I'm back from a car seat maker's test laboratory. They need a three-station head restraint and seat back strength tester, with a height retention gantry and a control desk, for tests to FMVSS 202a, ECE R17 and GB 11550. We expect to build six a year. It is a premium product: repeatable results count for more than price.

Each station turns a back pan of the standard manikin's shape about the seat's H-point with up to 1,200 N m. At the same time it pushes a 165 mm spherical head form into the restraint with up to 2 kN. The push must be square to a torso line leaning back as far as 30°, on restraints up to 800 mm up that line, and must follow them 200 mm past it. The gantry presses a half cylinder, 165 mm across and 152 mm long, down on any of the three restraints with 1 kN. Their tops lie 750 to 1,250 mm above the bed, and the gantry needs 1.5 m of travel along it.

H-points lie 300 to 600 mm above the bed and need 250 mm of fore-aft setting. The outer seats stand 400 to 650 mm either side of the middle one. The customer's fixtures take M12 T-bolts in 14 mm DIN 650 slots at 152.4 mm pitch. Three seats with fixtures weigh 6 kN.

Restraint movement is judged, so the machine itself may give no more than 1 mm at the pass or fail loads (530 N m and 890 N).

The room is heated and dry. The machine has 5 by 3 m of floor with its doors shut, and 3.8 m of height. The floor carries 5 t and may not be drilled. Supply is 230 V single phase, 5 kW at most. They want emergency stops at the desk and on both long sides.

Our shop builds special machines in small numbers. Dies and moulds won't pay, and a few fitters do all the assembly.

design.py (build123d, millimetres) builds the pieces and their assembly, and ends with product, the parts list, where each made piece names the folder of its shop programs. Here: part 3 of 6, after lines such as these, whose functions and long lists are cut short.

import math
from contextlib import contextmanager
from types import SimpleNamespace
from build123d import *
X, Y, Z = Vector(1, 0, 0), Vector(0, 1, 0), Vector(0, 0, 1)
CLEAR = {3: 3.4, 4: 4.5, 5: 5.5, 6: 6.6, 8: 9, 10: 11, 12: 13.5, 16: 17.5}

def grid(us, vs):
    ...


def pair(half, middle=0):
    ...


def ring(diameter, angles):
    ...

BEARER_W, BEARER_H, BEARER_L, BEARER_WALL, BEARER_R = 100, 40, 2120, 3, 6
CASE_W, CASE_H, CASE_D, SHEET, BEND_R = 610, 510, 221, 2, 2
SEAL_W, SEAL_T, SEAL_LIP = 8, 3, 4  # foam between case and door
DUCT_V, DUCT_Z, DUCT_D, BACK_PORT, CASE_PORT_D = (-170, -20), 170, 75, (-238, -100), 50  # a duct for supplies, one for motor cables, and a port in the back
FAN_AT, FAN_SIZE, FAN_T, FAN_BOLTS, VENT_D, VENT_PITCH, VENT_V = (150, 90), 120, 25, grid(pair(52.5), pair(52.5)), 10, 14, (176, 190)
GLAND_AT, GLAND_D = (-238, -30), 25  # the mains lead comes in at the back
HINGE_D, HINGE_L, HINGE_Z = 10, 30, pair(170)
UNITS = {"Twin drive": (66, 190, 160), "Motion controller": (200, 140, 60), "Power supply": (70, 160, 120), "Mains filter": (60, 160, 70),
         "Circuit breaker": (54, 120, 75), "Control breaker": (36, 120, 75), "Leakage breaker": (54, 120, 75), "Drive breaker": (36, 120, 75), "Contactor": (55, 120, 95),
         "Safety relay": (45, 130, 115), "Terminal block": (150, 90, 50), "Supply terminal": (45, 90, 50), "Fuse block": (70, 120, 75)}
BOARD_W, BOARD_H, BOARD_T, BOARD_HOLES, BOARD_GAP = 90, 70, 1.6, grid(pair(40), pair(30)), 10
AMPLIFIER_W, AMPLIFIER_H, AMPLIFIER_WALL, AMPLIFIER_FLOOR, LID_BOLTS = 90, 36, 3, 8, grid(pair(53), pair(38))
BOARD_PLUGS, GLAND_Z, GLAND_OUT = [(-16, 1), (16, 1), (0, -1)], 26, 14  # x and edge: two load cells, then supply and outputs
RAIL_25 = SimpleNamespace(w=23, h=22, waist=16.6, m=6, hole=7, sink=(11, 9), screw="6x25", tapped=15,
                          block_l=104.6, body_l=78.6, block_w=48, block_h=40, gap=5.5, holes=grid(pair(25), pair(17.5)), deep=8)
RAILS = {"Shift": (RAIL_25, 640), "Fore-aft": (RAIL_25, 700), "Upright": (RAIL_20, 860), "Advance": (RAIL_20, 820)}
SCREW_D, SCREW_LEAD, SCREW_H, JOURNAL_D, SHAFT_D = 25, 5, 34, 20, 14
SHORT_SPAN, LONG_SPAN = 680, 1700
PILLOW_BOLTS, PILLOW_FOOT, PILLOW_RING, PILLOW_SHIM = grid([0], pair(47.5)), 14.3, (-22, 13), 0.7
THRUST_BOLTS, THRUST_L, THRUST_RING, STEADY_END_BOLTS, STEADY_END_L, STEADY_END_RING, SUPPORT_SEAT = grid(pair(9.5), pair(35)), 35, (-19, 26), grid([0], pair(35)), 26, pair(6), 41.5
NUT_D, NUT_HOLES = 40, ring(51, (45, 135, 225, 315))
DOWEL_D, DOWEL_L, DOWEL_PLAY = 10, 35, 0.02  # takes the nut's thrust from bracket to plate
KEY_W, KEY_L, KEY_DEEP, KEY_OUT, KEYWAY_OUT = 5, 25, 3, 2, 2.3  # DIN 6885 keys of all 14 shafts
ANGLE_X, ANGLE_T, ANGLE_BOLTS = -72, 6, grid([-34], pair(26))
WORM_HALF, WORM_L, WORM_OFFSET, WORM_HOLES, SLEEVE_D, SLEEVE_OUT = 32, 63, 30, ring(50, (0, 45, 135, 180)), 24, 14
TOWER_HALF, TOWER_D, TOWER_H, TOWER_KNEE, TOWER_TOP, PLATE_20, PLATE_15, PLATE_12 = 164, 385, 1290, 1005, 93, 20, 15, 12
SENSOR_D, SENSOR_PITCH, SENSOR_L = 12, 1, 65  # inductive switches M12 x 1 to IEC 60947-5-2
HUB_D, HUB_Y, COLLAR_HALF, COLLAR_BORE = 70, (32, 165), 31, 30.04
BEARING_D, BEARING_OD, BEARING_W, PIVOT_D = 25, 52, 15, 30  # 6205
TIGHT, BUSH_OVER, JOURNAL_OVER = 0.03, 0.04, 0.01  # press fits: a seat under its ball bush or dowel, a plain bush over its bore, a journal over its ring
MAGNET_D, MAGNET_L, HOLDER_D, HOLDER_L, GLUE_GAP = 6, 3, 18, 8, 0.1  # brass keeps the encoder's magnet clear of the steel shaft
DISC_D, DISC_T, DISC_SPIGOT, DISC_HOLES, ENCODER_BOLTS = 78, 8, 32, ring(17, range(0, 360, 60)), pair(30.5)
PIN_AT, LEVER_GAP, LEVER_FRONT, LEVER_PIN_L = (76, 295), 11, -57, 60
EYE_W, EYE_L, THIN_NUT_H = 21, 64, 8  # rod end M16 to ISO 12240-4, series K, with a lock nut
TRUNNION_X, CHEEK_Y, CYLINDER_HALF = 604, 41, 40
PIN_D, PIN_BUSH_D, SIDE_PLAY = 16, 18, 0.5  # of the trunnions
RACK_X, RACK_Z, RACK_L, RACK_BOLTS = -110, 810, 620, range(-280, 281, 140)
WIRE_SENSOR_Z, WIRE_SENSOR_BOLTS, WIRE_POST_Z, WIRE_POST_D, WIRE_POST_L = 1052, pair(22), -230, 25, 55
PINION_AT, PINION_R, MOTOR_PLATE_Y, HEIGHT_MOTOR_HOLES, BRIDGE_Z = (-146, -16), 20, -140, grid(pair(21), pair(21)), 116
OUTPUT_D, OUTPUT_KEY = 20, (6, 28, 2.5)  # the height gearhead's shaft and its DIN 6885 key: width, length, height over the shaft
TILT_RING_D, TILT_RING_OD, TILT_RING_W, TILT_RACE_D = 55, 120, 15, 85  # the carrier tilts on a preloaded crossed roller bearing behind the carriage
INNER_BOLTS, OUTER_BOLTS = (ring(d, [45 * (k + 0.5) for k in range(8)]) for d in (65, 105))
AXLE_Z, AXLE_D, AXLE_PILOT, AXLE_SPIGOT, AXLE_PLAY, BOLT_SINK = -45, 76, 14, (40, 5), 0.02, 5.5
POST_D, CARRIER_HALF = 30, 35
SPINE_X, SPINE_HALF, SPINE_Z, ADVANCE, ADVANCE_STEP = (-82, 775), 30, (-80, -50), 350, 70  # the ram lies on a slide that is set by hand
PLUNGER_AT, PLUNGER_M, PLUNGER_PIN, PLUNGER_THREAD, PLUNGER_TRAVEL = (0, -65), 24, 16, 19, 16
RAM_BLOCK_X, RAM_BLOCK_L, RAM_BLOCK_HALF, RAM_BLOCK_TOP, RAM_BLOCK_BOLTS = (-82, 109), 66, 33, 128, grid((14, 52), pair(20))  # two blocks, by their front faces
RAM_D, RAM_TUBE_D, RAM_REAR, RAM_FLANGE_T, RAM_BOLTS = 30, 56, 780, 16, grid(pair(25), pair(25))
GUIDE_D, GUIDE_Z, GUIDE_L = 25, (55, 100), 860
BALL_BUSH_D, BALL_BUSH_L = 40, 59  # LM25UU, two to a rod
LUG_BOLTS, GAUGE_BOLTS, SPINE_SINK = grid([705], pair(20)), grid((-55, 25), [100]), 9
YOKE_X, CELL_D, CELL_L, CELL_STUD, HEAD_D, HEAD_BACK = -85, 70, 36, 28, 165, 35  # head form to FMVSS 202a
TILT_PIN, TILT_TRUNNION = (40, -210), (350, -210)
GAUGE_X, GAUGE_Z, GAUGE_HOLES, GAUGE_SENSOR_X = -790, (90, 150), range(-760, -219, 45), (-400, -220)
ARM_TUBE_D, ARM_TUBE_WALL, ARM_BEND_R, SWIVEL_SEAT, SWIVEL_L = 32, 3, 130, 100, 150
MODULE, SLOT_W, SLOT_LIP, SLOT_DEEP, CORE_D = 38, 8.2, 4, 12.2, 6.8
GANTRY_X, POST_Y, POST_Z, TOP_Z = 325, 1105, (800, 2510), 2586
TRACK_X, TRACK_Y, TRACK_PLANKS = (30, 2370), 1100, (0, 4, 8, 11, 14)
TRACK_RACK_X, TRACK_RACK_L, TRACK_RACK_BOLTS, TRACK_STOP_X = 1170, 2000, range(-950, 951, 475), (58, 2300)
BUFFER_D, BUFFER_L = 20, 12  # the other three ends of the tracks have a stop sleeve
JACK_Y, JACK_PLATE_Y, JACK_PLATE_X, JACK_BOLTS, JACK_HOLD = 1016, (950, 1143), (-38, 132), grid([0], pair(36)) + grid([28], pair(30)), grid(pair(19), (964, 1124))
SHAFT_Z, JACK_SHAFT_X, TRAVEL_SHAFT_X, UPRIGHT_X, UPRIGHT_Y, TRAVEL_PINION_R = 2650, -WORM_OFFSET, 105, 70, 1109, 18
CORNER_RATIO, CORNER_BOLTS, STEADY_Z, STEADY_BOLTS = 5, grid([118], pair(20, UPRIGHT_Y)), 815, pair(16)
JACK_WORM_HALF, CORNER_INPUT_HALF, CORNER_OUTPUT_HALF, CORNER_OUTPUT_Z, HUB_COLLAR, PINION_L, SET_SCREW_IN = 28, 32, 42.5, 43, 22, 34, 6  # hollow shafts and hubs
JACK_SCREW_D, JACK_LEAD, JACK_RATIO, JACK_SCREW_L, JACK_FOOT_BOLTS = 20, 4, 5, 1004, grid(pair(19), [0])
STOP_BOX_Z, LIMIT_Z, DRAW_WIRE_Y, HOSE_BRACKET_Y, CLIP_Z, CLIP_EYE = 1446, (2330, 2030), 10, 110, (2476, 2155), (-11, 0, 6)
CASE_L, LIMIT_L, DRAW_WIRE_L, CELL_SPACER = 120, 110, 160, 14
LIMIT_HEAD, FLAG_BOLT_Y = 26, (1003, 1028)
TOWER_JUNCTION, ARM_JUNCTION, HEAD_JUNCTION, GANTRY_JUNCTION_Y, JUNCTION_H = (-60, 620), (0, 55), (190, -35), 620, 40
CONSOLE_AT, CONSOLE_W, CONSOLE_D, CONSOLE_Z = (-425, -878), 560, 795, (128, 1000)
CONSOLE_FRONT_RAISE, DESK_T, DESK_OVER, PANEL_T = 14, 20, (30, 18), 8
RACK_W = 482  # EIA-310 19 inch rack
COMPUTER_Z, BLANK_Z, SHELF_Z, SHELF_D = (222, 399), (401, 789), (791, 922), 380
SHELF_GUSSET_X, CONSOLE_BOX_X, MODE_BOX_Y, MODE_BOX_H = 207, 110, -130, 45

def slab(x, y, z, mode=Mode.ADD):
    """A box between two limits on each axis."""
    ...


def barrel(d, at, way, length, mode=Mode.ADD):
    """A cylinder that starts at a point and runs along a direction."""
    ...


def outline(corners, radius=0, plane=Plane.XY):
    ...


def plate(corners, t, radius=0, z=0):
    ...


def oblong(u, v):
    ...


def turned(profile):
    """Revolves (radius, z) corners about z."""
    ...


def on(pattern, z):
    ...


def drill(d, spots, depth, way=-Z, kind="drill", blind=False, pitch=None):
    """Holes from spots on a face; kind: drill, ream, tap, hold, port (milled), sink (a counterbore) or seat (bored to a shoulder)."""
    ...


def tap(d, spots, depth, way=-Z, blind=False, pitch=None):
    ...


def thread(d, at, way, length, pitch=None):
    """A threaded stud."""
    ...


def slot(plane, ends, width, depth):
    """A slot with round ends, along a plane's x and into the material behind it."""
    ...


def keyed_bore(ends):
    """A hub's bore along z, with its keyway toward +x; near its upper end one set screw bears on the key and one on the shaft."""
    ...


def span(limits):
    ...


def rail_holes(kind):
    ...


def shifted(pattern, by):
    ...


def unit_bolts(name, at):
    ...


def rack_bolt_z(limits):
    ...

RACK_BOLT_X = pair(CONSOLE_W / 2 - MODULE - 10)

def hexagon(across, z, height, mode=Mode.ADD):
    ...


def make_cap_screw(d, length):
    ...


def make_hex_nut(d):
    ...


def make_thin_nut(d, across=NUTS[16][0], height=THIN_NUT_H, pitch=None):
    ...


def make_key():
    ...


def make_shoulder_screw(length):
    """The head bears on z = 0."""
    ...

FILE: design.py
def make_dowel():
    r = DOWEL_D / 2
    with BuildPart() as dowel:
        turned([(0, 0), (r - 1, 0), (r, 1), (r, DOWEL_L - 1), (r - 1, DOWEL_L), (0, DOWEL_L)])
    return dowel.part


def make_tube_plug():
    with BuildPart() as plug:
        plate(oblong(pair(BEARER_W / 2), pair(BEARER_H / 2)), 4, BEARER_R)
        with BuildSketch():
            RectangleRounded(BEARER_W - 2 * BEARER_WALL + 0.06, BEARER_H - 2 * BEARER_WALL + 0.06, BEARER_R - BEARER_WALL)
            RectangleRounded(BEARER_W - 12, BEARER_H - 12, 1, mode=Mode.SUBTRACT)
        extrude(amount=-14)
    return plug.part


def make_sleeve(bore, d, length):
    with BuildPart() as sleeve:
        barrel(d, (0, 0, 0), Z, length)
        barrel(bore, (0, 0, 0), Z, length, Mode.SUBTRACT)
    return sleeve.part


def make_flanged_bush(bore, d, length, collar, thick):
    with BuildPart() as bush:
        turned([(bore / 2 + 0.02, thick), (collar / 2, thick), (collar / 2, 0), (d / 2, 0), (d / 2, -length), (bore / 2 + 0.02, -length)])
    return bush.part


def make_slot_nut():
    """M8 for slot 8; the profile's face is z = 0 and the slot runs along x."""
    half = [(3.9, -1), (3.9, -SLOT_LIP), (6.75, -SLOT_LIP), (6.75, -8), (4.35, -10.4)]
    with BuildPart() as nut:
        extrude(outline(half + [(-u, v) for u, v in half[::-1]], plane=Plane.YZ), amount=9, both=True)
        tap(8, [(0, 0, -1)], 9.4)
    return nut.part


def make_magnet():
    with BuildPart() as magnet:
        barrel(MAGNET_D, (0, 0, 0), Z, MAGNET_L)
    return magnet.part


def make_board_standoff():
    with BuildPart() as standoff:
        hexagon(5.5, 0, BOARD_GAP)
        thread(3, (0, 0, 0), -Z, 5)
        tap(3, [(0, 0, BOARD_GAP)], 6)
    return standoff.part


# ---------------------------------------------------------------- bought: guides, screws and bearings

def rail_section(size, play):
    w, waist, h = size.w / 2 + play, size.waist / 2 + play, size.h
    half = [(w, -play), (w, 0.45 * h), (waist, 0.58 * h), (waist, 0.68 * h), (w, 0.8 * h), (w, h + play)]
    return outline(half + [(-u, v) for u, v in half[::-1]], plane=Plane.YZ)


def make_guide_rail(kind):
    size, length = RAILS[kind]
    spots = on(grid(rail_holes(kind), [0]), size.h)
    with BuildPart() as rail:
        extrude(rail_section(size, 0), amount=length / 2, both=True)
        drill(size.hole, spots, size.h)
        drill(size.sink[0], spots, size.sink[1])
    return rail.part


def make_guide_carriage(size):
    with BuildPart() as carriage:
        slab(pair(size.body_l / 2), pair(size.block_w / 2), (size.gap, size.block_h))
        slab(pair(size.block_l / 2), pair(size.block_w / 2 - 0.7), (size.gap, size.block_h - 1.3))
        extrude(rail_section(size, 0.05), amount=size.block_l / 2, both=True, mode=Mode.SUBTRACT)
        tap(size.m, on(size.holes, size.block_h), size.deep)
    return carriage.part


def make_tilt_inner_ring():
    with BuildPart() as inner:
        barrel(TILT_RACE_D - 0.1, (0, 0, 0), Z, TILT_RING_W)
        drill(TILT_RING_D, [(0, 0, 0)], TILT_RING_W, Z)
        tap(5, on(INNER_BOLTS, 0), TILT_RING_W, Z)
    return inner.part


def make_tilt_outer_ring():
    with BuildPart() as outer:
        barrel(TILT_RING_OD, (0, 0, 0), Z, TILT_RING_W)
        drill(TILT_RACE_D, [(0, 0, 0)], TILT_RING_W, Z)
        drill(CLEAR[5], on(OUTER_BOLTS, TILT_RING_W), TILT_RING_W)
        drill(9.5, on(OUTER_BOLTS, TILT_RING_W), BOLT_SINK)
    return outer.part


def make_plunger_body():
    """Its hexagon seats on z = 0."""
    with BuildPart() as body:
        hexagon(27, 0, 12)
        thread(PLUNGER_M, (0, 0, 0), -Z, PLUNGER_THREAD)
        drill(PLUNGER_PIN + 0.02, [(0, 0, 12)], 12 + PLUNGER_THREAD)
    return body.part


def make_plunger_pin():
    tip, r = 1 - PLUNGER_THREAD - PLUNGER_TRAVEL, (PLUNGER_PIN - 0.03) / 2
    with BuildPart() as pin:
        turned([(0, tip), (r - 1, tip), (r, tip + 1), (r, 12), (12, 12), (12, 30), (21, 36), (21, 44), (17, 48), (0, 48)])
    return pin.part


SLEEVE_END = ANGLE_X - WORM_L - SLEEVE_OUT


def make_ball_screw(length, near, far):
    """Along x from the middle of the driven block, with its ends machined to order; near, far: the bearings' inner rings."""
    with BuildPart() as screw:
        barrel(SCREW_D, (near[1], 0, 0), X, length - near[1] - far[1])
        barrel(JOURNAL_D, (near[0] - 2, 0, 0), X, length - near[0] - far[0] + 4)
        if near == THRUST_RING:
            thread(20, (near[0], 0, 0), -X, 13)
        barrel(SHAFT_D, (0, 0, 0), -X, -SLEEVE_END)
        slot(Plane.XY.offset(SHAFT_D / 2), (SLEEVE_END + 1, SLEEVE_END + 1 + KEY_L), KEY_W, KEY_DEEP)
    return screw.part


def make_ball_nut():
    with BuildPart() as nut:
        barrel(62, (0, 0, 0), Z, 10)
        slab(pair(31), pair(24), (0, 10), Mode.INTERSECT)
        barrel(NUT_D - 0.02, (0, 0, 0), -Z, 41)
        drill(SCREW_D + 0.1, [(0, 0, 10)], 51)
        drill(CLEAR[6], on(NUT_HOLES, 10), 10)
    return nut.part


def make_safety_nut():
    """Its flange lies under a lift's nut bracket, on z = 0."""
    with BuildPart() as nut:
        barrel(62, (0, 0, 0), -Z, 10)
        slab(pair(31), pair(24), (-10, 0), Mode.INTERSECT)
        barrel(38, (0, 0, 0), -Z, 30)
        drill(SCREW_D + 0.4, [(0, 0, 0)], 30)
        drill(CLEAR[6], on(NUT_HOLES, 0), 10)
    return nut.part


def make_support_housing(length, bolts):
    with BuildPart() as housing:
        slab(pair(length / 2), pair(44), (0, 50))
        slab(pair(length / 2), pair(26), (0, 60))
        drill(28.1, [(-length / 2, 0, SCREW_H)], length, X)
        drill(CLEAR[8], on(bolts, 50), 50)
        drill(14, on(bolts, 50), 50 - SUPPORT_SEAT)
    return housing.part


def make_support_ring(limits, bore):
    with BuildPart() as inner:
        barrel(28, (limits[0], 0, 0), X, span(limits))
        drill(bore, [(limits[0], 0, 0)], span(limits), X)
    return inner.part


def make_pillow_housing():
    centre = SCREW_H - PILLOW_SHIM
    with BuildPart() as housing:
        plate(oblong(pair(19), pair(63.5)), PILLOW_FOOT, 11)
        barrel(63, (-12, 0, centre), X, 24)
        extrude(outline([(-35, 7), (35, 7), (31.5, centre), (-31.5, centre)], plane=Plane.YZ), amount=12, both=True)
        barrel(6, (0, 0, centre), Vector(0, 0.6, 0.8), 38)  # grease nipple
        drill(32.1, [(-20, 0, centre)], 40, X)
        drill(12, on(PILLOW_BOLTS, PILLOW_FOOT), PILLOW_FOOT)
    return housing.part


def make_pillow_shim():
    with BuildPart() as shim:
        plate(oblong(pair(19), pair(63.5)), PILLOW_SHIM, 11)
        drill(10.4, on(PILLOW_BOLTS, PILLOW_SHIM), PILLOW_SHIM)
    return shim.part


def make_pillow_ring():
    with BuildPart() as inner:
        barrel(32, (PILLOW_RING[0], 0, 0), X, span(PILLOW_RING))
        drill(JOURNAL_D, [(PILLOW_RING[0], 0, 0)], span(PILLOW_RING), X)
        tap(6, [(PILLOW_RING[0] + 5, 0, 16)], 8)
    return inner.part


def make_bearing_inner_ring():
    return make_sleeve(BEARING_D, 33.6, BEARING_W)


def make_bearing_outer_ring():
    with BuildPart() as outer:
        turned([(16.85, 0.3), (22, 0.3), (22, 0), (BEARING_OD / 2, 0), (BEARING_OD / 2, BEARING_W), (22, BEARING_W), (22, BEARING_W - 0.3), (16.85, BEARING_W - 0.3)])
    return outer.part


def make_guide_rod():
    with BuildPart() as rod:
        barrel(GUIDE_D, (0, 0, 0), Z, GUIDE_L)
        tap(8, [(0, 0, 0)], 20, Z)
        tap(8, [(0, 0, GUIDE_L)], 20)
    return rod.part


def make_height_rack():
    """Drawn to its pitch line, which faces -x."""
    with BuildPart() as rack:
        slab((PINION_AT[0] + PINION_R - RACK_X, 10), pair(RACK_L / 2), (0, 20))
        drill(CLEAR[5], on(grid([0], RACK_BOLTS), 20), 20)
        drill(9.5, on(grid([0], RACK_BOLTS), 20), 8)
    return rack.part


def make_travel_rack():
    with BuildPart() as rack:
        slab(pair(TRACK_RACK_L / 2), (-12, UPRIGHT_Y - TRAVEL_PINION_R - TRACK_Y + MODULE / 2), (0, 24))
        drill(CLEAR[8], on(grid(TRACK_RACK_BOLTS, [0]), 24), 24)
        drill(14, on(grid(TRACK_RACK_BOLTS, [0]), 24), 14)
    return rack.part


HEIGHT_HUB_D = 34


def make_height_pinion():
    """Drawn to its pitch circle, with a hub, a keyway and a set screw."""
    width, _, out = OUTPUT_KEY
    with BuildPart() as pinion:
        barrel(2 * PINION_R - 0.2, (0, 0, 0), Z, 20)
        barrel(HEIGHT_HUB_D, (0, 0, 0), Z, PINION_L)
        drill(OUTPUT_D, [(0, 0, 0)], PINION_L, Z)
        slab((-OUTPUT_D / 2 - out - 0.3, 0), pair(width / 2 + 0.01), (0, PINION_L), Mode.SUBTRACT)
        tap(6, [(HEIGHT_HUB_D / 2, 0, PINION_L - SET_SCREW_IN)], 9, -X)
    return pinion.part


def make_travel_pinion():
    """Drawn to its pitch circle."""
    with BuildPart() as pinion:
        barrel(2 * TRAVEL_PINION_R - 0.2, (0, 0, 0), Z, 20)
        barrel(28, (0, 0, 0), Z, PINION_L)
        keyed_bore((0, PINION_L))
    return pinion.part


# ---------------------------------------------------------------- bought: motors, gearboxes and cylinders

def worm_box():
    """Size 30 worm gearbox: hollow output along z, mounting face on z = 0, motor along +y."""
    slab((-WORM_HALF, WORM_OFFSET + 24), pair(WORM_HALF), (0, WORM_L))
    barrel(46, (WORM_OFFSET, 0, WORM_L / 2), Y, WORM_HALF + 26)
    barrel(52, (0, 0, WORM_L), Z, 2)
    drill(SLEEVE_D + 0.1, [(0, 0, 0)], WORM_L + 2, Z)
    tap(6, on(ring(50, range(0, 360, 45)), 0), 12, Z)


MOTOR_FOOT = Vector(WORM_OFFSET, WORM_HALF + 26, WORM_L / 2)


def make_worm_box():
    with BuildPart() as box:
        worm_box()
    return box.part


def make_output_sleeve():
    with BuildPart() as sleeve:
        barrel(SLEEVE_D, (0, 0, 0.5), Z, WORM_L + 2)
        barrel(28, (0, 0, WORM_L + 2.2), Z, SLEEVE_OUT - 2.2)
        keyed_bore((0, WORM_L + SLEEVE_OUT))
    return sleeve.part


def motor_at(y, x=0, z=0):
    return MOTOR_FOOT + Vector(x, y, z)


def make_servo_motor():
    x, y, z = MOTOR_FOOT
    with BuildPart() as motor:
        slab(pair(30, x), (y, y + 125), pair(30, z))
        chamfer(motor.edges().filter_by(Axis.Y), 6)
        barrel(56, motor_at(125), Y, 30)  # brake and encoder
        for at in (95, 135):
            barrel(18, motor_at(at), X, 44)  # keyed sockets
    return motor.part


PRE_STAGE_L = 125


def make_pre_stage():
    x, y, z = MOTOR_FOOT
    with BuildPart() as stage:
        slab(pair(42, x), (y, y + PRE_STAGE_L), pair(42, z))
        fillet(stage.edges().filter_by(Axis.Y), 12)
    return stage.part


def make_induction_motor():
    x, y, z = MOTOR_FOOT
    with BuildPart() as motor:
        barrel(100, motor_at(0), Y, 10)
        barrel(80, motor_at(10), Y, 25)
        barrel(108, motor_at(35), Y, 120)
        with Locations(Plane(origin=motor_at(95), z_dir=Y)):
            with PolarLocations(54, 16):
                Box(12, 4, 110)  # cooling fins
        barrel(118, motor_at(155), Y, 35)  # cowl over fan, brake and encoder
        slab(pair(34, x), (y + 85, y + 180), (z - 100, z - 50))  # terminal box
        barrel(20, motor_at(85, z=-78), -Y, 22)  # cable gland
    return motor.part


def make_round_servo_motor():
    with BuildPart() as motor:
        barrel(90, motor_at(0), Y, 32)
        barrel(86, motor_at(32), Y, 200)
        barrel(96, motor_at(232), Y, 40)  # encoder
        fillet(motor.edges().filter_by(GeomType.CIRCLE).sort_by(Axis.Y)[-1], 6)
        barrel(14, motor_at(215), -X, 50)
        for at, r in ((212, 43), (250, 48)):
            barrel(8, motor_at(at), Vector(-0.6, 0, 0.8), r + 2)  # screw heads
    return motor.part


def make_height_gearhead():
    """Right-angle gearhead: output along -z from the face at z = 0."""
    with BuildPart() as head:
        slab(pair(30), pair(30), (0, 8))
        barrel(58, (-40, 0, 33), X, 100)
        for start, length in ((-40, 32), (2, 26), (38, 22)):
            barrel(62, (start, 0, 33), X, length)  # its three stages
        slab(pair(26), pair(24), (0, 20))
        drill(OUTPUT_D + 0.1, [(0, 0, 0)], 30, Z)
        tap(5, on(HEIGHT_MOTOR_HOLES, 0), 10, Z)
    return head.part


def make_height_motor():
    with BuildPart() as motor:
        barrel(60, (-40, 0, 33), -X, 75)
        slab((-165, -115), pair(48), (0, 68))  # brake, encoder and plug
    return motor.part


def make_height_output():
    (width, length, out), r = OUTPUT_KEY, OUTPUT_D / 2
    with BuildPart() as shaft:
        barrel(OUTPUT_D, (0, 0, 29.5), -Z, 83.5)
        slab((r - 1, r), pair(r), (-54, -40), Mode.SUBTRACT)
        slab((-r - out, 0), pair(width / 2), pair(length / 2, -37))  # its key
    return shaft.part


def make_jack_case():
    """Screw along z, worm along y."""
    worm = SHAFT_Z - TOP_Z - PLATE_12
    with BuildPart() as case:
        slab(pair(36), pair(44), (0, 10))
        barrel(56, (0, 0, 10), Z, 78)
        barrel(50, (JACK_SHAFT_X, -28, worm), Y, 56)
        drill(JACK_SCREW_D + 0.1, [(0, 0, 0)], 88, Z)
        drill(38.1, [(JACK_SHAFT_X, -28, worm)], 56, Y)
        drill(CLEAR[6], on(JACK_BOLTS, 10), 10)
    return case.part


def hollow_gear(d, half):
    with BuildPart() as gear:
        barrel(d, (0, 0, -half), Z, 2 * half)
        barrel(28, (0, 0, half), Z, HUB_COLLAR)
        keyed_bore((-half, half + HUB_COLLAR))
    return gear.part


def make_jack_worm():
    return hollow_gear(38, JACK_WORM_HALF)


def make_jack_screw():
    with BuildPart() as screw:
        barrel(56, (0, 0, 0), Z, 10)
        barrel(JACK_SCREW_D, (0, 0, 0), Z, JACK_SCREW_L)
        drill(CLEAR[8], on(JACK_FOOT_BOLTS, 10), 10)
    return screw.part


def make_corner_case():
    """Worm gearbox: upright shaft along z, cross shaft along y."""
    cross, high = TRAVEL_SHAFT_X - UPRIGHT_X, SHAFT_Z - TOP_Z - PLATE_12
    with BuildPart() as case:
        barrel(78, (cross, -32, high), Y, 64)
        fillet(case.edges().filter_by(GeomType.CIRCLE), 16)
        barrel(54, (0, 0, 0), Z, high + 34)
        slab((0, cross + 22), pair(28), (0, 24))
        drill(40.4, [(0, 0, 0)], high + 40, Z)
        drill(30.2, [(cross, -32, high)], 64, Y)
        tap(6, on(shifted(CORNER_BOLTS, (-UPRIGHT_X, -UPRIGHT_Y)), 0), 12, Z)
    return case.part


def make_corner_input():
    return hollow_gear(29.8, CORNER_INPUT_HALF)


def make_corner_output():
    return hollow_gear(40, CORNER_OUTPUT_HALF)


BACK_ROD_X = PIN_AT[0] + EYE_L + THIN_NUT_H + CELL_L - TRUNNION_X


def make_back_cylinder():
    """Servo cylinder, with its trunnion on the origin and the rod toward -x."""
    with BuildPart() as case:
        slab((-208, 430), pair(CYLINDER_HALF), pair(CYLINDER_HALF))
        chamfer(case.edges().filter_by(Axis.X), 7)
        barrel(36, (0, SIDE_PLAY - CHEEK_Y, 0), Y, 2 * (CHEEK_Y - SIDE_PLAY))
        for x in (360, 405):
            barrel(26, (x, 0, 0), -Y, 62)  # keyed sockets for power and encoder
        drill(36.1, [(-208, 0, 0)], 580, X)
        for side in (-1, 1):
            tap(12, [(0, side * (CHEEK_Y - SIDE_PLAY), 0)], 21, -side * Y)
    return case.part


def make_back_rod():
    with BuildPart() as rod:
        barrel(36, (BACK_ROD_X, 0, 0), X, 740)
        thread(16, (BACK_ROD_X, 0, 0), -X, 18)
    return rod.part


def make_rod_eye():
    with BuildPart() as eye:
        barrel(38, (0, -7.5, 0), Y, 15)
        barrel(19.4, (0, -EYE_W / 2, 0), Y, EYE_W)  # the ball's faces
        slab((0, 34), pair(7.5), pair(10))
        barrel(22, (30, 0, 0), X, EYE_L - 30)
        barrel(27, (EYE_L, 0, 0), -X, 8)
        drill(PIN_D, [(0, -EYE_W / 2, 0)], EYE_W, Y)
        tap(16, [(EYE_L, 0, 0)], 28, -X)
    return eye.part


def make_load_cell():
    """Its stud points along +z; the far face is tapped."""
    with BuildPart() as cell:
        barrel(CELL_D, (0, 0, -CELL_L), Z, CELL_L - 4)
        chamfer(cell.edges().filter_by(GeomType.CIRCLE), 2)
        barrel(28, (0, 0, -4), Z, 4)
        thread(16, (0, 0, 0), Z, CELL_STUD)
        barrel(12, (0, 0, -CELL_L / 2), X, CELL_D / 2 + 10)  # M12 socket
        tap(16, [(0, 0, -CELL_L)], 22, Z)
    return cell.part


RAM_FACE = RAM_BLOCK_X[1] + RAM_BLOCK_L


def make_ram_tube():
    """Its nose passes through both ram blocks, its flange lies on the rear one, and its lug on the slide."""
    nose = RAM_BLOCK_X[0] + 1
    with BuildPart() as tube:
        slab((RAM_FACE, RAM_FACE + RAM_FLANGE_T), pair(RAM_BLOCK_HALF), pair(RAM_BLOCK_HALF))
        barrel(RAM_TUBE_D, (nose, 0, 0), X, RAM_REAR - nose)
        slab(pair(20, LUG_BOLTS[0][0]), pair(SPINE_HALF - 2), (SPINE_Z[1], -10))
        drill(RAM_D + 0.1, [(nose, 0, 0)], RAM_REAR - nose, X)
        drill(CLEAR[6], [(RAM_FACE, y, z) for y, z in RAM_BOLTS], RAM_FLANGE_T, X)
        tap(8, on(LUG_BOLTS, SPINE_Z[1]), 17, Z)
    return tube.part


RAM_MOTOR = (-58, 82)


def make_ram_drive():
    """Belt case and parallel servo on the ram's rear end."""
    with BuildPart() as drive:
        with BuildSketch(Plane.YZ.offset(RAM_REAR)):
            SlotCenterPoint((RAM_MOTOR[0] / 2, RAM_MOTOR[1] / 2), RAM_MOTOR, 66)
        extrude(amount=70)
        chamfer(drive.faces().sort_by(Axis.X)[-1].edges(), 8)
        barrel(58, (RAM_REAR, *RAM_MOTOR), -X, 130)
        barrel(16, (RAM_REAR - 20, *RAM_MOTOR), Z, 42)  # keyed socket
    return drive.part


def make_ram_rod():
    with BuildPart() as rod:
        barrel(RAM_D, (YOKE_X, 0, 0), X, 850)
        thread(16, (YOKE_X, 0, 0), -X, PLATE_20 + 18)
    return rod.part


def make_tilt_cylinder():
    """In-line ball screw cylinder, with its trunnion on the origin."""
    with BuildPart() as case:
        barrel(50, (-250, 0, 0), X, 310)
        slab((55, 170), pair(34), pair(34))  # coupling housing
        barrel(34, (0, SIDE_PLAY - CARRIER_HALF, 0), Y, 2 * (CARRIER_HALF - SIDE_PLAY))
        drill(46, [(115, -34, 0)], 14, Y)
        drill(20.1, [(-250, 0, 0)], 280, X)
        for side in (-1, 1):
            tap(12, [(0, side * (CARRIER_HALF - SIDE_PLAY), 0)], 21, -side * Y)
    return case.part


def make_tilt_motor():
    with BuildPart() as motor:
        slab((170, 380), pair(38), pair(38))
        chamfer(motor.edges().filter_by(Axis.X), 5)
        barrel(16, (290, 0, 0), -Z, 50)  # keyed socket
    return motor.part


def make_tilt_rod():
    pin = TILT_PIN[0] - TILT_TRUNNION[0]
    with BuildPart() as rod:
        barrel(20, (pin + 25, 0, 0), X, 285)
        slab((pin, pin + 30), pair(7.7), pair(10))
        barrel(36, (pin, -7.7, 0), Y, 15.4)
        drill(PIN_D, [(pin, -7.7, 0)], 15.4, Y)
    return rod.part


# ---------------------------------------------------------------- bought: fittings, sensors and controls

def swivel(tapped):
    """Tube fitting: the socket lies along x, the tongue above z = 0."""
    with BuildPart() as fitting:
        barrel(44, (0, 0, 0), Z, PLATE_15)
        slab((0, SWIVEL_SEAT), pair(13), (0, PLATE_15))
        barrel(44, (SWIVEL_SEAT - 8, 0, 0), X, SWIVEL_L - SWIVEL_SEAT + 8)
        barrel(16, (SWIVEL_L - 22, 0, 0), Z, 26)
        drill(ARM_TUBE_D + 0.2, [(SWIVEL_L, 0, 0)], SWIVEL_L - SWIVEL_SEAT, -X)
        tap(6, [(SWIVEL_L - 22, 0, 26)], 12)
        drill(12 if tapped else 16.05, [(0, 0, 0)], PLATE_15, Z, "tap" if tapped else "drill")
    return fitting.part


def make_swivel_eye():
    return swivel(False)


def make_swivel_lug():
    return swivel(True)


def make_angle_encoder():
    with BuildPart() as encoder:
        turned([(0, 12), (24, 12), (24, 4), (HUB_D / 2, 4), (HUB_D / 2, 0), (22.5, 0), (22.5, 1), (0, 1)])
        drill(CLEAR[4], on(grid(ENCODER_BOLTS, [0]), 4), 4)
    return encoder.part

def make_height_sensor():
    with BuildPart() as sensor:
        barrel(60, (0, 0, 0), Z, 18)
        drill(CLEAR[4], on(grid(WIRE_SENSOR_BOLTS, [0]), 18), 18)
        drill(8, on(grid(WIRE_SENSOR_BOLTS, [0]), 18), 12)
    return sensor.part


def make_proximity_switch():
    with BuildPart() as switch:
        thread(SENSOR_D, (0, 0, 0), -Z, SENSOR_L, SENSOR_PITCH)
    return switch.part


def make_gauge_sensor():
    with BuildPart() as sensor:
        slab(pair(115), pair(18), (0, 38))
        chamfer(sensor.edges().filter_by(Axis.X), 3)
        drill(CLEAR[4], on(grid(pair(span(GAUGE_SENSOR_X) / 2), [0]), 38), 38)
        drill(8, on(grid(pair(span(GAUGE_SENSOR_X) / 2), [0]), 38), 32)
    return sensor.part


def case_bolts(length, across=0):
    return [(-length / 2 - 12, -across), (length / 2 + 12, across)]


def flanged_case(length, width, height, across=0):
    """A switch or sensor case along x, with a 6 mm ear at each end for an M8 screw."""
    slab(pair(length / 2), pair(width / 2), (0, height))
    slab(pair(length / 2 + 22), pair(across + 11), (0, 6))
    drill(CLEAR[8], on(case_bolts(length, across), 6), 6)


def make_limit_switch():
    with BuildPart() as switch:
        flanged_case(LIMIT_L, 36, 40)
        barrel(18, (0, 0, 24), Y, LIMIT_HEAD)  # sensing head
    return switch.part


def make_draw_wire_sensor():
    with BuildPart() as sensor:
        flanged_case(DRAW_WIRE_L, 50, 56)
        barrel(8, (-60, 0, 56), Z, 16)
    return sensor.part


def make_stop_box():
    with BuildPart() as box:
        flanged_case(CASE_L, 72, 75, MODULE / 2)
        barrel(29.5, (0, 0, 75), Z, 11)
        for u, v in grid(pair(CASE_L / 2 - 8), pair(28)):
            barrel(7, (u, v, 75), Z, 1.5)  # lid screws
    return box.part


def make_junction_box():
    with BuildPart() as box:
        flanged_case(CASE_L, 70, JUNCTION_H, MODULE / 2)
    return box.part


def make_mode_box():
    with BuildPart() as box:
        flanged_case(CASE_L, 36, MODE_BOX_H)
        for x in pair(30):
            barrel(29.5, (x, 0, MODE_BOX_H), Z, 9)
        barrel(22, (30, 0, MODE_BOX_H), Z, 13)  # reset button
        slab(pair(11, -30), pair(1), (MODE_BOX_H, MODE_BOX_H + 32))  # key
    return box.part


def make_amplifier_case():
    rim = AMPLIFIER_H - AMPLIFIER_WALL
    with BuildPart() as case:
        flanged_case(CASE_L, AMPLIFIER_W, rim, MODULE / 2)
        slab(pair(CASE_L / 2 - AMPLIFIER_WALL), pair(AMPLIFIER_W / 2 - AMPLIFIER_WALL), (AMPLIFIER_FLOOR, rim), Mode.SUBTRACT)
        for u, v in LID_BOLTS:
            barrel(9, (u, v, 0), Z, rim)
        for x, edge in BOARD_PLUGS:
            barrel(13, (x, edge * AMPLIFIER_W / 2, GLAND_Z), edge * Y, GLAND_OUT)
            drill(5, [(x, edge * (AMPLIFIER_W / 2 + GLAND_OUT), GLAND_Z)], GLAND_OUT + AMPLIFIER_WALL, -edge * Y)
        tap(4, on(LID_BOLTS, rim), 10)
        tap(3, on(BOARD_HOLES, AMPLIFIER_FLOOR), 6.5)
    return case.part


def make_amplifier_lid():
    with BuildPart() as lid:
        plate(oblong(pair(CASE_L / 2), pair(AMPLIFIER_W / 2)), AMPLIFIER_WALL)
        drill(CLEAR[4], on(LID_BOLTS, AMPLIFIER_WALL), AMPLIFIER_WALL)
    return lid.part


def make_door_seal():
    """z = 0 lies on the case's rim, and its lip inside the walls."""
    w, h = CASE_W / 2, CASE_H / 2
    with BuildPart() as seal:
        slab(pair(w), pair(h), (0, SEAL_T))
        slab(pair(w - SHEET), pair(h - SHEET), (-SEAL_LIP, 0))
        slab(pair(w - SEAL_W), pair(h - SEAL_W), (-SEAL_LIP, SEAL_T), Mode.SUBTRACT)
    return seal.part


def mushroom(z):
    barrel(18, (0, 0, z), Z, 10)
    turned([(0, z + 28), (10, z + 27), (17, z + 23), (20, z + 17), (20, z + 9), (0, z + 9)])


def make_stop_box_button():
    with BuildPart() as button:
        mushroom(86)
    return button.part


def make_stop_button():
    with BuildPart() as button:
        barrel(29.5, (0, 0, 0), Z, 11)
        mushroom(11)
        thread(22, (0, 0, 0), -Z, 13)
    return button.part


def make_contact_block():
    with BuildPart() as block:
        barrel(34, (0, 0, 0), -Z, 14)
        slab(pair(15), pair(19), (-45, -14))
        tap(22, [(0, 0, 0)], 13)
    return block.part


def make_isolator_handle():
    with BuildPart() as handle:
        barrel(62, (0, 0, 0), Z, 16)
        barrel(40, (0, 0, 16), Z, 26)
        slab(pair(11), (-75, 0), (22, 42))
        thread(22, (0, 0, 0), -Z, 13)
    return handle.part


def make_isolator_switch():
    with BuildPart() as switch:
        barrel(34, (0, 0, 0), -Z, 14)
        slab(pair(24), pair(24), (-66, -14))
        tap(22, [(0, 0, 0)], 13)
    return switch.part


def make_hinge_pin_half():
    with BuildPart() as half:
        barrel(HINGE_D, (0, 0, 0), -Z, HINGE_L)
        barrel(6, (0, 0, 0), Z, 20)
        slab((0, HINGE_D / 2 + 2), (2, 12), (-HINGE_L, 0))
    return half.part


def make_hinge_socket_half():
    with BuildPart() as half:
        barrel(HINGE_D, (0, 0, 0), Z, HINGE_L)
        slab((0, HINGE_D / 2 + 2), (-12, -2), (0.5, HINGE_L))
        drill(6.1, [(0, 0, 0)], 22, Z)
    return half.part


def make_lock_housing():
    with BuildPart() as housing:
        barrel(28, (0, 0, 0), Z, 4)
        thread(19, (0, 0, 0), -Z, 29.5)
        drill(14.1, [(0, 0, 4)], 34)
    return housing.part


def make_lock_plug():
    with BuildPart() as plug:
        barrel(14, (0, 0, 4.1), -Z, 33.8)
        barrel(18, (0, 0, 4.1), Z, 1.5)
        slab(pair(1), pair(5), (2, 6), Mode.SUBTRACT)
        tap(5, [(0, 0, -29.7)], 10, Z)
    return plug.part


def make_lock_tongue():
    with BuildPart() as tongue:
        plate(oblong((-10, 34), pair(9)), 2, 4)
        for s in (-1, 1):  # a ramp on each flank draws the door onto its seal
            extrude(outline([(s * 3, 2), (s * 9, 2), (s * 9, 0.5)], plane=Plane.YZ.offset(12)), amount=22, dir=X, mode=Mode.SUBTRACT)
        drill(5.2, [(0, 0, 2)], 2)
    return tongue.part


def make_panel_unit(name):
    w, h, deep = UNITS[name]
    with BuildPart() as unit:
        slab(pair(w / 2), pair(h / 2), (0, 3))
        slab(pair(w / 2), pair(h / 2 - 16), (3, deep - 10))
        for v in pair(h / 4 - 6):
            slab(pair(w / 2 - 8), pair(8, v), (deep - 10, deep))  # keyed plug terminals
        drill(CLEAR[5], on(unit_bolts(name, (0, 0)), 3), 3)
    return unit.part


def make_fan():
    with BuildPart() as fan:
        plate(oblong(pair(FAN_SIZE / 2), pair(FAN_SIZE / 2)), FAN_T, 5)
        drill(FAN_SIZE - 4, [(0, 0, FAN_T)], FAN_T)
        barrel(45, (0, 0, 3), Z, FAN_T - 3)
        with Locations((0, 0, FAN_T - 1.5)), PolarLocations(0, 4, angular_range=180):
            Box(FAN_SIZE - 2, 4, 3)  # guard
        drill(CLEAR[4], on(FAN_BOLTS, FAN_T), FAN_T)
    return fan.part


def make_cable_gland():
    with BuildPart() as gland:
        hexagon(30, 0, 6)
        barrel(28, (0, 0, 6), Z, 20)
        thread(GLAND_D, (0, 0, 0), -Z, 8)
        drill(12, [(0, 0, 26)], 34)
    return gland.part


LUG_T, LUG_MOUTH = 1, (22, 0, 3)


def make_earth_lug():
    with BuildPart() as lug:
        barrel(12, (0, 0, 0), Z, LUG_T)
        slab((0, 14), pair(2.5), (0, LUG_T))
        barrel(5.5, LUG_MOUTH, -X, 12)
        drill(6.4, [(0, 0, LUG_T)], LUG_T)
    return lug.part


def make_cable_clip():
    """Its two barbed legs snap into a slot that runs along y."""
    out = SLOT_W / 2
    leg = [(out - 0.9, 0), (out, 0), (out, -SLOT_LIP), (out + 0.4, -SLOT_LIP), (out - 0.3, -6.5), (out - 0.9, -6.5)]
    with BuildPart() as clip:
        for s in (-1, 1):
            extrude(outline([(s * u, v) for u, v in leg], plane=Plane.XZ), amount=5, both=True)
        slab((-22, 9), pair(5), (0, 2.5))
        barrel(10, Vector(CLIP_EYE) - Y * 5, Y, 10)
        drill(6.2, [Vector(CLIP_EYE) - Y * 5], 10, Y)
    return clip.part


def make_panel_coupling():
    with BuildPart() as coupling:
        r = CASE_PORT_D / 2
        turned([(0, 0), (r + 6, 0), (r + 6, 6), (20, 6), (20, 22), (24, 22), (24, 44), (21, 48), (0, 48)])
        thread(CASE_PORT_D, (0, 0, 0), -Z, 2 * PANEL_T)
        drill(32, [(0, 0, -2 * PANEL_T)], 56, Z)
    return coupling.part


def make_clamp_lever():
    """Its stud's tip is on z = 0."""
    with BuildPart() as lever:
        thread(8, (0, 0, 0), -Z, 25)
        barrel(18, (0, 0, -25), -Z, 26)
        slab(pair(6), (0, 63), (-51, -41))
    return lever.part


def make_pendant():
    with BuildPart() as pendant:
        slab(pair(72), pair(87), (0, 72))
        fillet(pendant.edges().filter_by(Axis.Z), 6)
        barrel(26, (-72, 0, 42), -X, 90)  # strain relief
        slab((-50, 10), (80, 130), (0, 20))
        slab((-50, 10), (105, 130), (0, 100))  # grip with the enabling switch
        for x, y in grid(pair(35), pair(40)):
            barrel(22, (x, y, 72), Z, 16)  # jog buttons
    return pendant.part


def make_pendant_guard():
    with BuildPart() as guard:
        extrude(outline([(0, 22), (3, 22), (3, 62), (11, 72), (11, 106), (8, 106), (8, 73), (0, 63)], plane=Plane.YZ), amount=70, both=True)
        slab(pair(50), (3, 14), (28, 38))
    return guard.part


CASTOR_AXLE = (36, 0, 50 - CONSOLE_Z[0])


def make_castor_fork():
    with BuildPart() as fork:
        barrel(56, (0, 0, 0), -Z, 14)
        thread(10, (0, 0, 0), Z, 20)
        for y in pair(19.5):
            extrude(outline([(-22, -10), (24, -10), (48, -74), (42, -90), (26, -88)], plane=Plane.XZ.offset(y)), amount=1.5, both=True)
        barrel(8, Vector(CASTOR_AXLE) - Y * 24, Y, 48)
        extrude(outline([(15, -14), (60, -16), (112, -36), (112, -40), (58, -21), (15, -19)], plane=Plane.XZ), amount=18, both=True)  # brake pedal
    return fork.part


def make_castor_wheel():
    with BuildPart() as wheel:
        barrel(100, Vector(CASTOR_AXLE) - Y * 16, Y, 32)
        fillet(wheel.edges().filter_by(GeomType.CIRCLE), 7)
        for side in (-1, 1):
            drill(72, [Vector(CASTOR_AXLE) + Y * 16 * side], 6, -side * Y)
        barrel(18, Vector(CASTOR_AXLE) - Y * 17.8, Y, 35.6)
        drill(8.1, [Vector(CASTOR_AXLE) - Y * 18], 36, Y)
    return wheel.part


def make_computer():
    """4U rack case; its front faces +z."""
    high = span(COMPUTER_Z)
    with BuildPart() as case:
        slab(pair(RACK_W / 2), (0, high), (0, SHEET))
        slab(pair(210), (2, high - 2), (-450, 0))
        for x in range(-195, 0, 12):
            slab((x, x + 6), (45, 140), (-3, SHEET), Mode.SUBTRACT)  # vents
        slab((70, 140), (60, 135), (-1, SHEET), Mode.SUBTRACT)
        drill(CLEAR[5], on(grid(RACK_BOLT_X, [z - COMPUTER_Z[0] for z in rack_bolt_z(COMPUTER_Z)]), SHEET), SHEET)
    return case.part


def make_printer():
    with BuildPart() as printer:
        slab(pair(195), pair(150), (0, 180))
        fillet(printer.edges().filter_by(Axis.Z), 12)
        slab((-150, 40), (-150, -135), (130, 170), Mode.SUBTRACT)
    return printer.part


def make_monitor():
    with BuildPart() as monitor:
        plate(oblong(pair(120), pair(90)), 14, 12)
        slab(pair(45), (5, 30), (14, 230))
        slab(pair(184), (-32, 8), (70, 378))
        slab(pair(169), (-32, -29), (92, 363), Mode.SUBTRACT)
    return monitor.part


def make_keyboard():
    with BuildPart() as keyboard:
        plate(oblong(pair(222), pair(80)), 16, 10)
        with Locations((-62, 0, 16)):
            with GridLocations(19.5, 22, 15, 6):
                Box(16, 17, 12)
        with Locations((150, 0, 16)):
            with GridLocations(19.5, 22, 6, 6):
                Box(16, 17, 12)
    return keyboard.part


def make_mouse():
    with BuildPart() as mouse:
        plate(oblong(pair(31), pair(55)), 34, 28)
        fillet(mouse.faces().sort_by(Axis.Z)[-1].edges(), 22)
    return mouse.part


# ---------------------------------------------------------------- list of pieces

STEEL, BRIGHT_STEEL, ALU, PROFILE, SHEET_STEEL, ACETAL = "mild steel S235", "steel C45", "aluminium 6061-T6", "aluminium 6063-T6", "steel DC01", "acetal (POM)"
BLUE, SILVER, BLACK, GREY, POLISHED = "#16295e paint", "#b4b4ae anodised aluminium", "#17181c paint", "#85857f paint", "polished aluminium"

MADE = {  # material and finish: pieces
    (STEEL, BLUE): "Low rail, Bed beam, Inner beam, Leg, Cross tube, Foot stub, Outrigger, Levelling plate, Plank bearer, Bed plank, Wireway, Conduit post, Post cap, Tube cap, "
                   "Upper conduit, Middle conduit, Lower conduit, Conduit tie, Lock keeper, Rail bar, Bearing pad, Sled plate, Sled spacer, Rail riser, "
                   "Tower base, Tower front, Tower side, Tower drive side, Tower cover, Cable arm lug, Lift plate, Nut blade, Arm plate, Nose rib, Arm bulkhead, "
                   "Arm deck, Pivot hub, Pivot collar, Lever plate, Pan plate, Column foot, Column plate, Column rib, Trunnion cheek, "
                   "Keel, Front keel link, Rear keel link, Inner leg, Frame brace, Stop outrigger, Stop box plate, Stop pad, Front plank, Slot floor, Lift drive plate, Lift stop lug",
    (STEEL, BLACK): "Head carriage, Tilt cheek, Tilt post, Cable post, Motor bridge, Height motor plate",
    (STEEL, "#b3262a paint"): "Lift flag",
    (STEEL, "blackened steel"): "Nut bracket, Switch flag, Stop yoke, Stop bar, Slide stop",
    (SHEET_STEEL, BLUE): "End enclosure, Drive enclosure, Mains enclosure, Drive door, Mains door",
    (SHEET_STEEL, BLACK): "Blank panel, Printer shelf, Shelf gusset",
    ("aluminium 5052-H32", "aluminium"): "Drive backplate, Mains backplate",
    (BRIGHT_STEEL, "blackened steel"): "Pivot shaft",
    (BRIGHT_STEEL, "steel"): "Tilt axle, Jack shaft, Travel shaft, Upright shaft",
    (ALU, SILVER): "Gearbox bracket, Lift scale, Pivot disc, Lift pointer, Ram block, Ram slide, Carrier frame, Tilt bridge, Ram yoke, Gauge beam, Lower cable arm, Upper cable arm, "
                   "Gantry foot plate, Shaft steady, Corner gusset, Jack plate, Shaft support, Gearmotor mount, Beam cheek, Hose bracket, Track stop, Form plate, Rack strip, Form cheek, Desk trim, Form extension",
    (PROFILE, SILVER): "Gantry track, Gantry post, Top beam, Crossbeam, Console post, Console side rail, Console end rail, Console top rail",
    (ALU, POLISHED): "Head form",
    ("aluminium 5052-H32", POLISHED): "Form back, Form shell",
    ("aluminium A356", POLISHED): "Wide back pan, Narrow back pan",
    (ACETAL, "#d9d9d2 plastic"): "Gantry shoe, Beam shoe",
    ("brass C360", "brass"): "Form slider, Clamp pad, Magnet holder",
    ("ABS", "#141416 plastic"): "Console side panel, Console rear panel",
    ("phenolic laminate", "#141416 plastic"): "Desk top",
    ("FR4", "green"): "Amplifier board",
}

GUIDES = {kind: f"profile rail and carriages {'25, long, 32.7' if size is RAIL_25 else '20, standard, 17.8'} kN, {length} long" for kind, (size, length) in RAILS.items()}
TILT_BEARING, PLUNGER = "preloaded crossed roller bearing with mounting holes, 55 x 120 x 15, static 29.5 kN", "index plunger M24 x 2, pin 16, travel 16, with rest position"
AMPLIFIER_CASE = "die-cast shielding case IP65 120 x 90 x 36, with ears, lid and three cable glands"
THRUST_END, STEADY_END = "ball screw support BK20, paired angular contact bearings, 13 kN of thrust", "ball screw support BF20, floating ball bearing 6004"
SHORT_SCREW, LONG_SCREW = "ball screw and nut 25 x 5, 648 of thread, 16.9 kN", "ball screw and nut 25 x 5, 1674 of thread, 16.9 kN"
PILLOW = "pillow block bearing with extended inner ring, shaft 20, 33.3 high, holes 95 apart, 12.8 kN"
SERVO_GEAR = "worm gearbox 30:1 with servo motor 230 V 400 W, 3000 rpm, brake 24 V, absolute encoder, keyed hollow shaft 14"
REACH_GEAR = "worm gearbox 5:1 with pre-stage 3:1 and motor 230 V 180 W, 1400 rpm, brake 24 V, absolute encoder, keyed hollow shaft 14"
TRAVEL_GEAR = "worm gearbox 7.5:1 with motor 230 V 180 W, 1400 rpm, brake 24 V, absolute encoder, keyed hollow shaft 14"
JACK_GEAR = "worm gearbox 5:1 with servo motor 230 V 250 W, 3000 rpm, absolute encoder, keyed hollow shaft 14"
HEIGHT_GEAR = "right-angle gearbox 200:1 with servo motor 230 V 100 W, 3000 rpm, brake 24 V, absolute encoder, keyed shaft 20"
HEIGHT_RACK, TRAVEL_RACK = "rack and pinion set, module 2, 20 teeth, 620 long", "rack and pinion set, module 2, 18 teeth, 2000 long"
JACK, CORNER_GEAR = "screw jack 5 kN, worm gearbox 5:1, travelling lead screw Tr20 x 4", "worm gearbox 5:1, keyed hollow shafts 14, of a right- and left-hand pair"
BACK_ACTUATOR = "servo cylinder 230 V 750 W, roller screw of lead 2, 6 kN, stroke 400, brake 24 V, absolute encoder, IP65"
RAM_ACTUATOR = "electric cylinder with parallel servo motor 230 V 200 W, belt 3:1, ball screw 16 x 5, 2.5 kN, stroke 610, brake 24 V, absolute encoder, end switches"
TILT_ACTUATOR = "electric cylinder with in-line servo motor 230 V 400 W, gear 3:1, ball screw 16 x 5, 2 kN, stroke 110, brake 24 V, absolute encoder, end switches and end stops"
STOP_STATION, STOP, ISOLATOR = "emergency stop station, 40 mm head, 2 NC", "emergency stop switch for a 22 mm hole, screw-on contact block, 2 NC", "door isolator switch 230 V 32 A, 2 poles"
LOCK, HINGE, CASTOR, PENDANT = "quarter-turn cam lock 19 x 30", "weld-on lift-off hinge 60 x 10", "swivel castor 100 x 32, stem M10 x 20, brake, 80 kg", "jog pendant 24 V with guards and enabling switch"
GROUND, ZINC, DARK, YELLOW_ZINC, RED = "ground steel", "zinc steel", "#141416 plastic", "#a39a58 metal", "#c22a2e plastic"

BOUGHT = {  # name: function and its sizes, what it is sold as, material, finish, grams
    **{f"{kind} guide rail": ((make_guide_rail, kind), GUIDES[kind], "bearing steel", GROUND, round((3.21 if size is RAIL_25 else 2.21) * length)) for kind, (size, length) in RAILS.items()},
    **{f"{kind} guide carriage": ((make_guide_carriage, size), GUIDES[kind], "bearing steel", GROUND, 690 if size is RAIL_25 else 300) for kind, (size, _) in RAILS.items()},
    "Short ball screw": ((make_ball_screw, SHORT_SPAN, THRUST_RING, STEADY_END_RING), SHORT_SCREW, "bearing steel", "bright steel", 2700),
    "Short screw nut": ((make_ball_nut,), SHORT_SCREW, "bearing steel", "grey steel", 368),
    "Long ball screw": ((make_ball_screw, LONG_SPAN, PILLOW_RING, PILLOW_RING), LONG_SCREW, "bearing steel", "bright steel", 6400),
    "Long screw nut": ((make_ball_nut,), LONG_SCREW, "bearing steel", "grey steel", 368),
    "Pillow block housing": ((make_pillow_housing,), PILLOW, "cast iron", "#26272a paint", 588),
    "Pillow block inner ring": ((make_pillow_ring,), PILLOW, "bearing steel", "bright steel", 72),
    "Pillow block shim": ((make_pillow_shim,), "shim 0.7 for a pillow block of shaft 20", "stainless steel", "bright steel", 25),
    "Thrust block housing": ((make_support_housing, THRUST_L, THRUST_BOLTS), THRUST_END, "steel", "blackened steel", 1100),
    "Thrust block inner ring": ((make_support_ring, THRUST_RING, JOURNAL_D), THRUST_END, "bearing steel", "bright steel", 110),
    "Screw lock nut": ((make_hex_nut, 20), "self-locking bearing nut M20 x 1", "steel", "blackened steel", 45),
    "End block housing": ((make_support_housing, STEADY_END_L, STEADY_END_BOLTS), STEADY_END, "steel", "blackened steel", 750),
    "End block inner ring": ((make_support_ring, STEADY_END_RING, JOURNAL_D - JOURNAL_OVER), STEADY_END, "bearing steel", "bright steel", 30),
    "Safety nut": ((make_safety_nut,), "safety nut for ball screw 25 x 5, running clear of its thread, 10 kN, with shims", "steel", "blackened steel", 255),
    "Cap screw M6x25": ((make_cap_screw, 6, 25), "ISO4762 M6x25", "steel 12.9", "blackened steel", 9),  # holds the size 25 rails and carriages
    "Dowel": ((make_dowel,), f"ISO2338 {DOWEL_D}x{DOWEL_L}", None, None, None),
    "Shaft key": ((make_key,), "parallel key DIN6885 A 5 x 5 x 25", "steel", "bright steel", 5),
    "Servo worm box": ((make_worm_box,), SERVO_GEAR, "aluminium", GREY, 1100),
    "Servo motor": ((make_servo_motor,), SERVO_GEAR, "aluminium", BLACK, 1700),
    "Servo box output": ((make_output_sleeve,), SERVO_GEAR, "steel", "bright steel", 250),
    "Fore-aft worm box": ((make_worm_box,), REACH_GEAR, "aluminium", "#3c3d3f paint", 1100),
    "Fore-aft pre-stage": ((make_pre_stage,), REACH_GEAR, "aluminium", "#3c3d3f paint", 2200),
    "Fore-aft motor": ((make_induction_motor,), REACH_GEAR, "aluminium", "#5c5e60 paint", 5200),
    "Fore-aft box output": ((make_output_sleeve,), REACH_GEAR, "steel", "bright steel", 250),
    "Travel worm box": ((make_worm_box,), TRAVEL_GEAR, "aluminium", GREY, 1100),
    "Travel motor": ((make_induction_motor,), TRAVEL_GEAR, "aluminium", "#96968f paint", 5200),
    "Travel box output": ((make_output_sleeve,), TRAVEL_GEAR, "steel", "bright steel", 250),
    "Jack worm box": ((make_worm_box,), JACK_GEAR, "aluminium", GREY, 1100),
    "Jack motor": ((make_round_servo_motor,), JACK_GEAR, "steel", BLACK, 5500),
    "Jack box output": ((make_output_sleeve,), JACK_GEAR, "steel", "blackened steel", 250),
    "Height gearhead": ((make_height_gearhead,), HEIGHT_GEAR, "aluminium", "#c9c9c6 paint", 1200),
    "Height motor": ((make_height_motor,), HEIGHT_GEAR, "steel", BLACK, 1300),
    "Height output shaft": ((make_height_output,), HEIGHT_GEAR, "steel", "bright steel", 205),
    "Height rack": ((make_height_rack,), HEIGHT_RACK, "steel", "blackened steel", 2400),
    "Height pinion": ((make_height_pinion,), HEIGHT_RACK, "steel", "blackened steel", 205),
    "Travel rack": ((make_travel_rack,), TRAVEL_RACK, "steel", "blackened steel", 8200),
    "Travel pinion": ((make_travel_pinion,), TRAVEL_RACK, "steel", "blackened steel", 190),
    "Jack case": ((make_jack_case,), JACK, "aluminium", GREY, 1100),
    "Jack worm": ((make_jack_worm,), JACK, "steel", "grey steel", 450),
    "Jack screw": ((make_jack_screw,), JACK, "steel", "#a9a391 metal", 2300),
    "Corner box case": ((make_corner_case,), CORNER_GEAR, "aluminium", GREY, 900),
    "Corner box input": ((make_corner_input,), CORNER_GEAR, "steel", "blackened steel", 400),
    "Corner box output": ((make_corner_output,), CORNER_GEAR, "steel", "blackened steel", 450),
    "Back cylinder": ((make_back_cylinder,), BACK_ACTUATOR, "aluminium", BLACK, 11000),
    "Back rod": ((make_back_rod,), BACK_ACTUATOR, "steel", "#8c8360 metal", 2600),
    "Ram tube": ((make_ram_tube,), RAM_ACTUATOR, "steel", YELLOW_ZINC, 5400),
    "Ram drive": ((make_ram_drive,), RAM_ACTUATOR, "aluminium", "#26272a paint", 2600),
    "Ram rod": ((make_ram_rod,), RAM_ACTUATOR, "steel", "chrome", 2000),
    "Tilt cylinder": ((make_tilt_cylinder,), TILT_ACTUATOR, "aluminium", SILVER, 2200),
    "Tilt motor": ((make_tilt_motor,), TILT_ACTUATOR, "aluminium", BLACK, 2600),
    "Tilt rod": ((make_tilt_rod,), TILT_ACTUATOR, "steel", "chrome", 600),
    "Rod eye": ((make_rod_eye,), "rod end ISO 12240-4 K, female M16, bore 16, 28.5 kN", "steel", ZINC, 200),
    "Pin spacer": ((make_sleeve, PIN_D + 0.2, 24, LEVER_PIN_L - 2 * (LEVER_GAP + PLATE_15)), "spacer sleeve 16.2 x 24 x 8", "steel", ZINC, 15),
    "Load cell": ((make_load_cell,), "load cell 5 kN, 350 ohm, 2 mV/V, M16", "stainless steel", "#2b2c30 paint", 800),
    "Back load cell": ((make_load_cell,), "load cell 10 kN, 350 ohm, 2 mV/V, M16", "stainless steel", "#2b2c30 paint", 800),
    "Pivot bearing inner ring": ((make_bearing_inner_ring,), "BEARING 6205", None, None, None),
    "Pivot bearing outer ring": ((make_bearing_outer_ring,), "BEARING 6205", None, None, None),
    "Encoder magnet": ((make_magnet,), "diametral magnet 6 x 3 for an on-axis encoder", "steel", "nickel", 0.6),
    "Angle encoder": ((make_angle_encoder,), "on-axis magnetic angle encoder 24 V, 14 bit", "aluminium", "#23293a paint", 70),
    "Guide rod": ((make_guide_rod,), "hardened and ground shaft 25 h6 x 860, ends tapped M8", "steel", "chrome", 3300),
    "Ball bush": ((make_sleeve, GUIDE_D + 0.02, BALL_BUSH_D, BALL_BUSH_L), "linear ball bush LM25UU, 25 x 40 x 59, 980 N", "bearing steel", "bright steel", 220),
    "Rod stop washer": ((make_sleeve, 8.4, 36, 3), "large washer 8.4 x 36 x 3", "steel", ZINC, 22),
    "Tilt bearing inner ring": ((make_tilt_inner_ring,), TILT_BEARING, "bearing steel", GROUND, 369),
    "Tilt bearing outer ring": ((make_tilt_outer_ring,), TILT_BEARING, "bearing steel", GROUND, 631),
    "Plunger body": ((make_plunger_body,), PLUNGER, "steel", ZINC, 70),
    "Plunger pin": ((make_plunger_pin,), PLUNGER, "steel", "blackened steel", 130),
    "Trunnion bush": ((make_sleeve, PIN_D + 0.02, PIN_BUSH_D + BUSH_OVER, PLATE_15), "PTFE-lined composite bush 16 x 18 x 15", "steel", "grey steel", 6),
    "Wire post": ((make_sleeve, 12.5, WIRE_POST_D, WIRE_POST_L), "spacer sleeve 12.5 x 25 x 55", "steel", ZINC, 160),
    "Stop sleeve": ((make_sleeve, 8.4, BUFFER_D, BUFFER_L), "spacer sleeve 8.4 x 20 x 12", "steel", ZINC, 24),
    "Tube plug": ((make_tube_plug,), "ribbed plug for tube 100 x 40", "TPE", DARK, 25),
    "Shaft bush": ((make_flanged_bush, SHAFT_D, 18 + BUSH_OVER, 8, 24, 2), "flanged sintered bronze bush 14 x 18 x 10", "sintered bronze", "bronze", 10),
    "Pivot screw": ((make_shoulder_screw, PLATE_15 + 2 * SIDE_PLAY), "shoulder screw 16 x 16, M12 with locking patch", "steel", ZINC, 72),
    "Lever pin": ((make_shoulder_screw, LEVER_PIN_L), "shoulder screw ISO 7379 16 x 60, M12", "steel", ZINC, 140),
    "Swivel eye": ((make_swivel_eye,), "swivel tube fitting 32, plain eye", "aluminium", "#9a9a94 metal", 240),
    "Swivel lug": ((make_swivel_lug,), "swivel tube fitting 32, eye tapped M12", "aluminium", "#9a9a94 metal", 245),
    "Height sensor": ((make_height_sensor,), "round draw-wire sensor 750 mm, 10 V", "aluminium", SILVER, 120),
    "Proximity switch": ((make_proximity_switch,), "inductive proximity switch M12 x 1, 24 V, range 4 mm", "brass", "nickel", 30),
    "Sensor nut": ((make_thin_nut, SENSOR_D, 17, 4, SENSOR_PITCH), "lock nut M12 x 1 for a proximity switch", "brass", "nickel", 4),
    "Gauge sensor": ((make_gauge_sensor,), "laser distance sensor 24 V, 300 mm", "aluminium", "#26272a paint", 450),
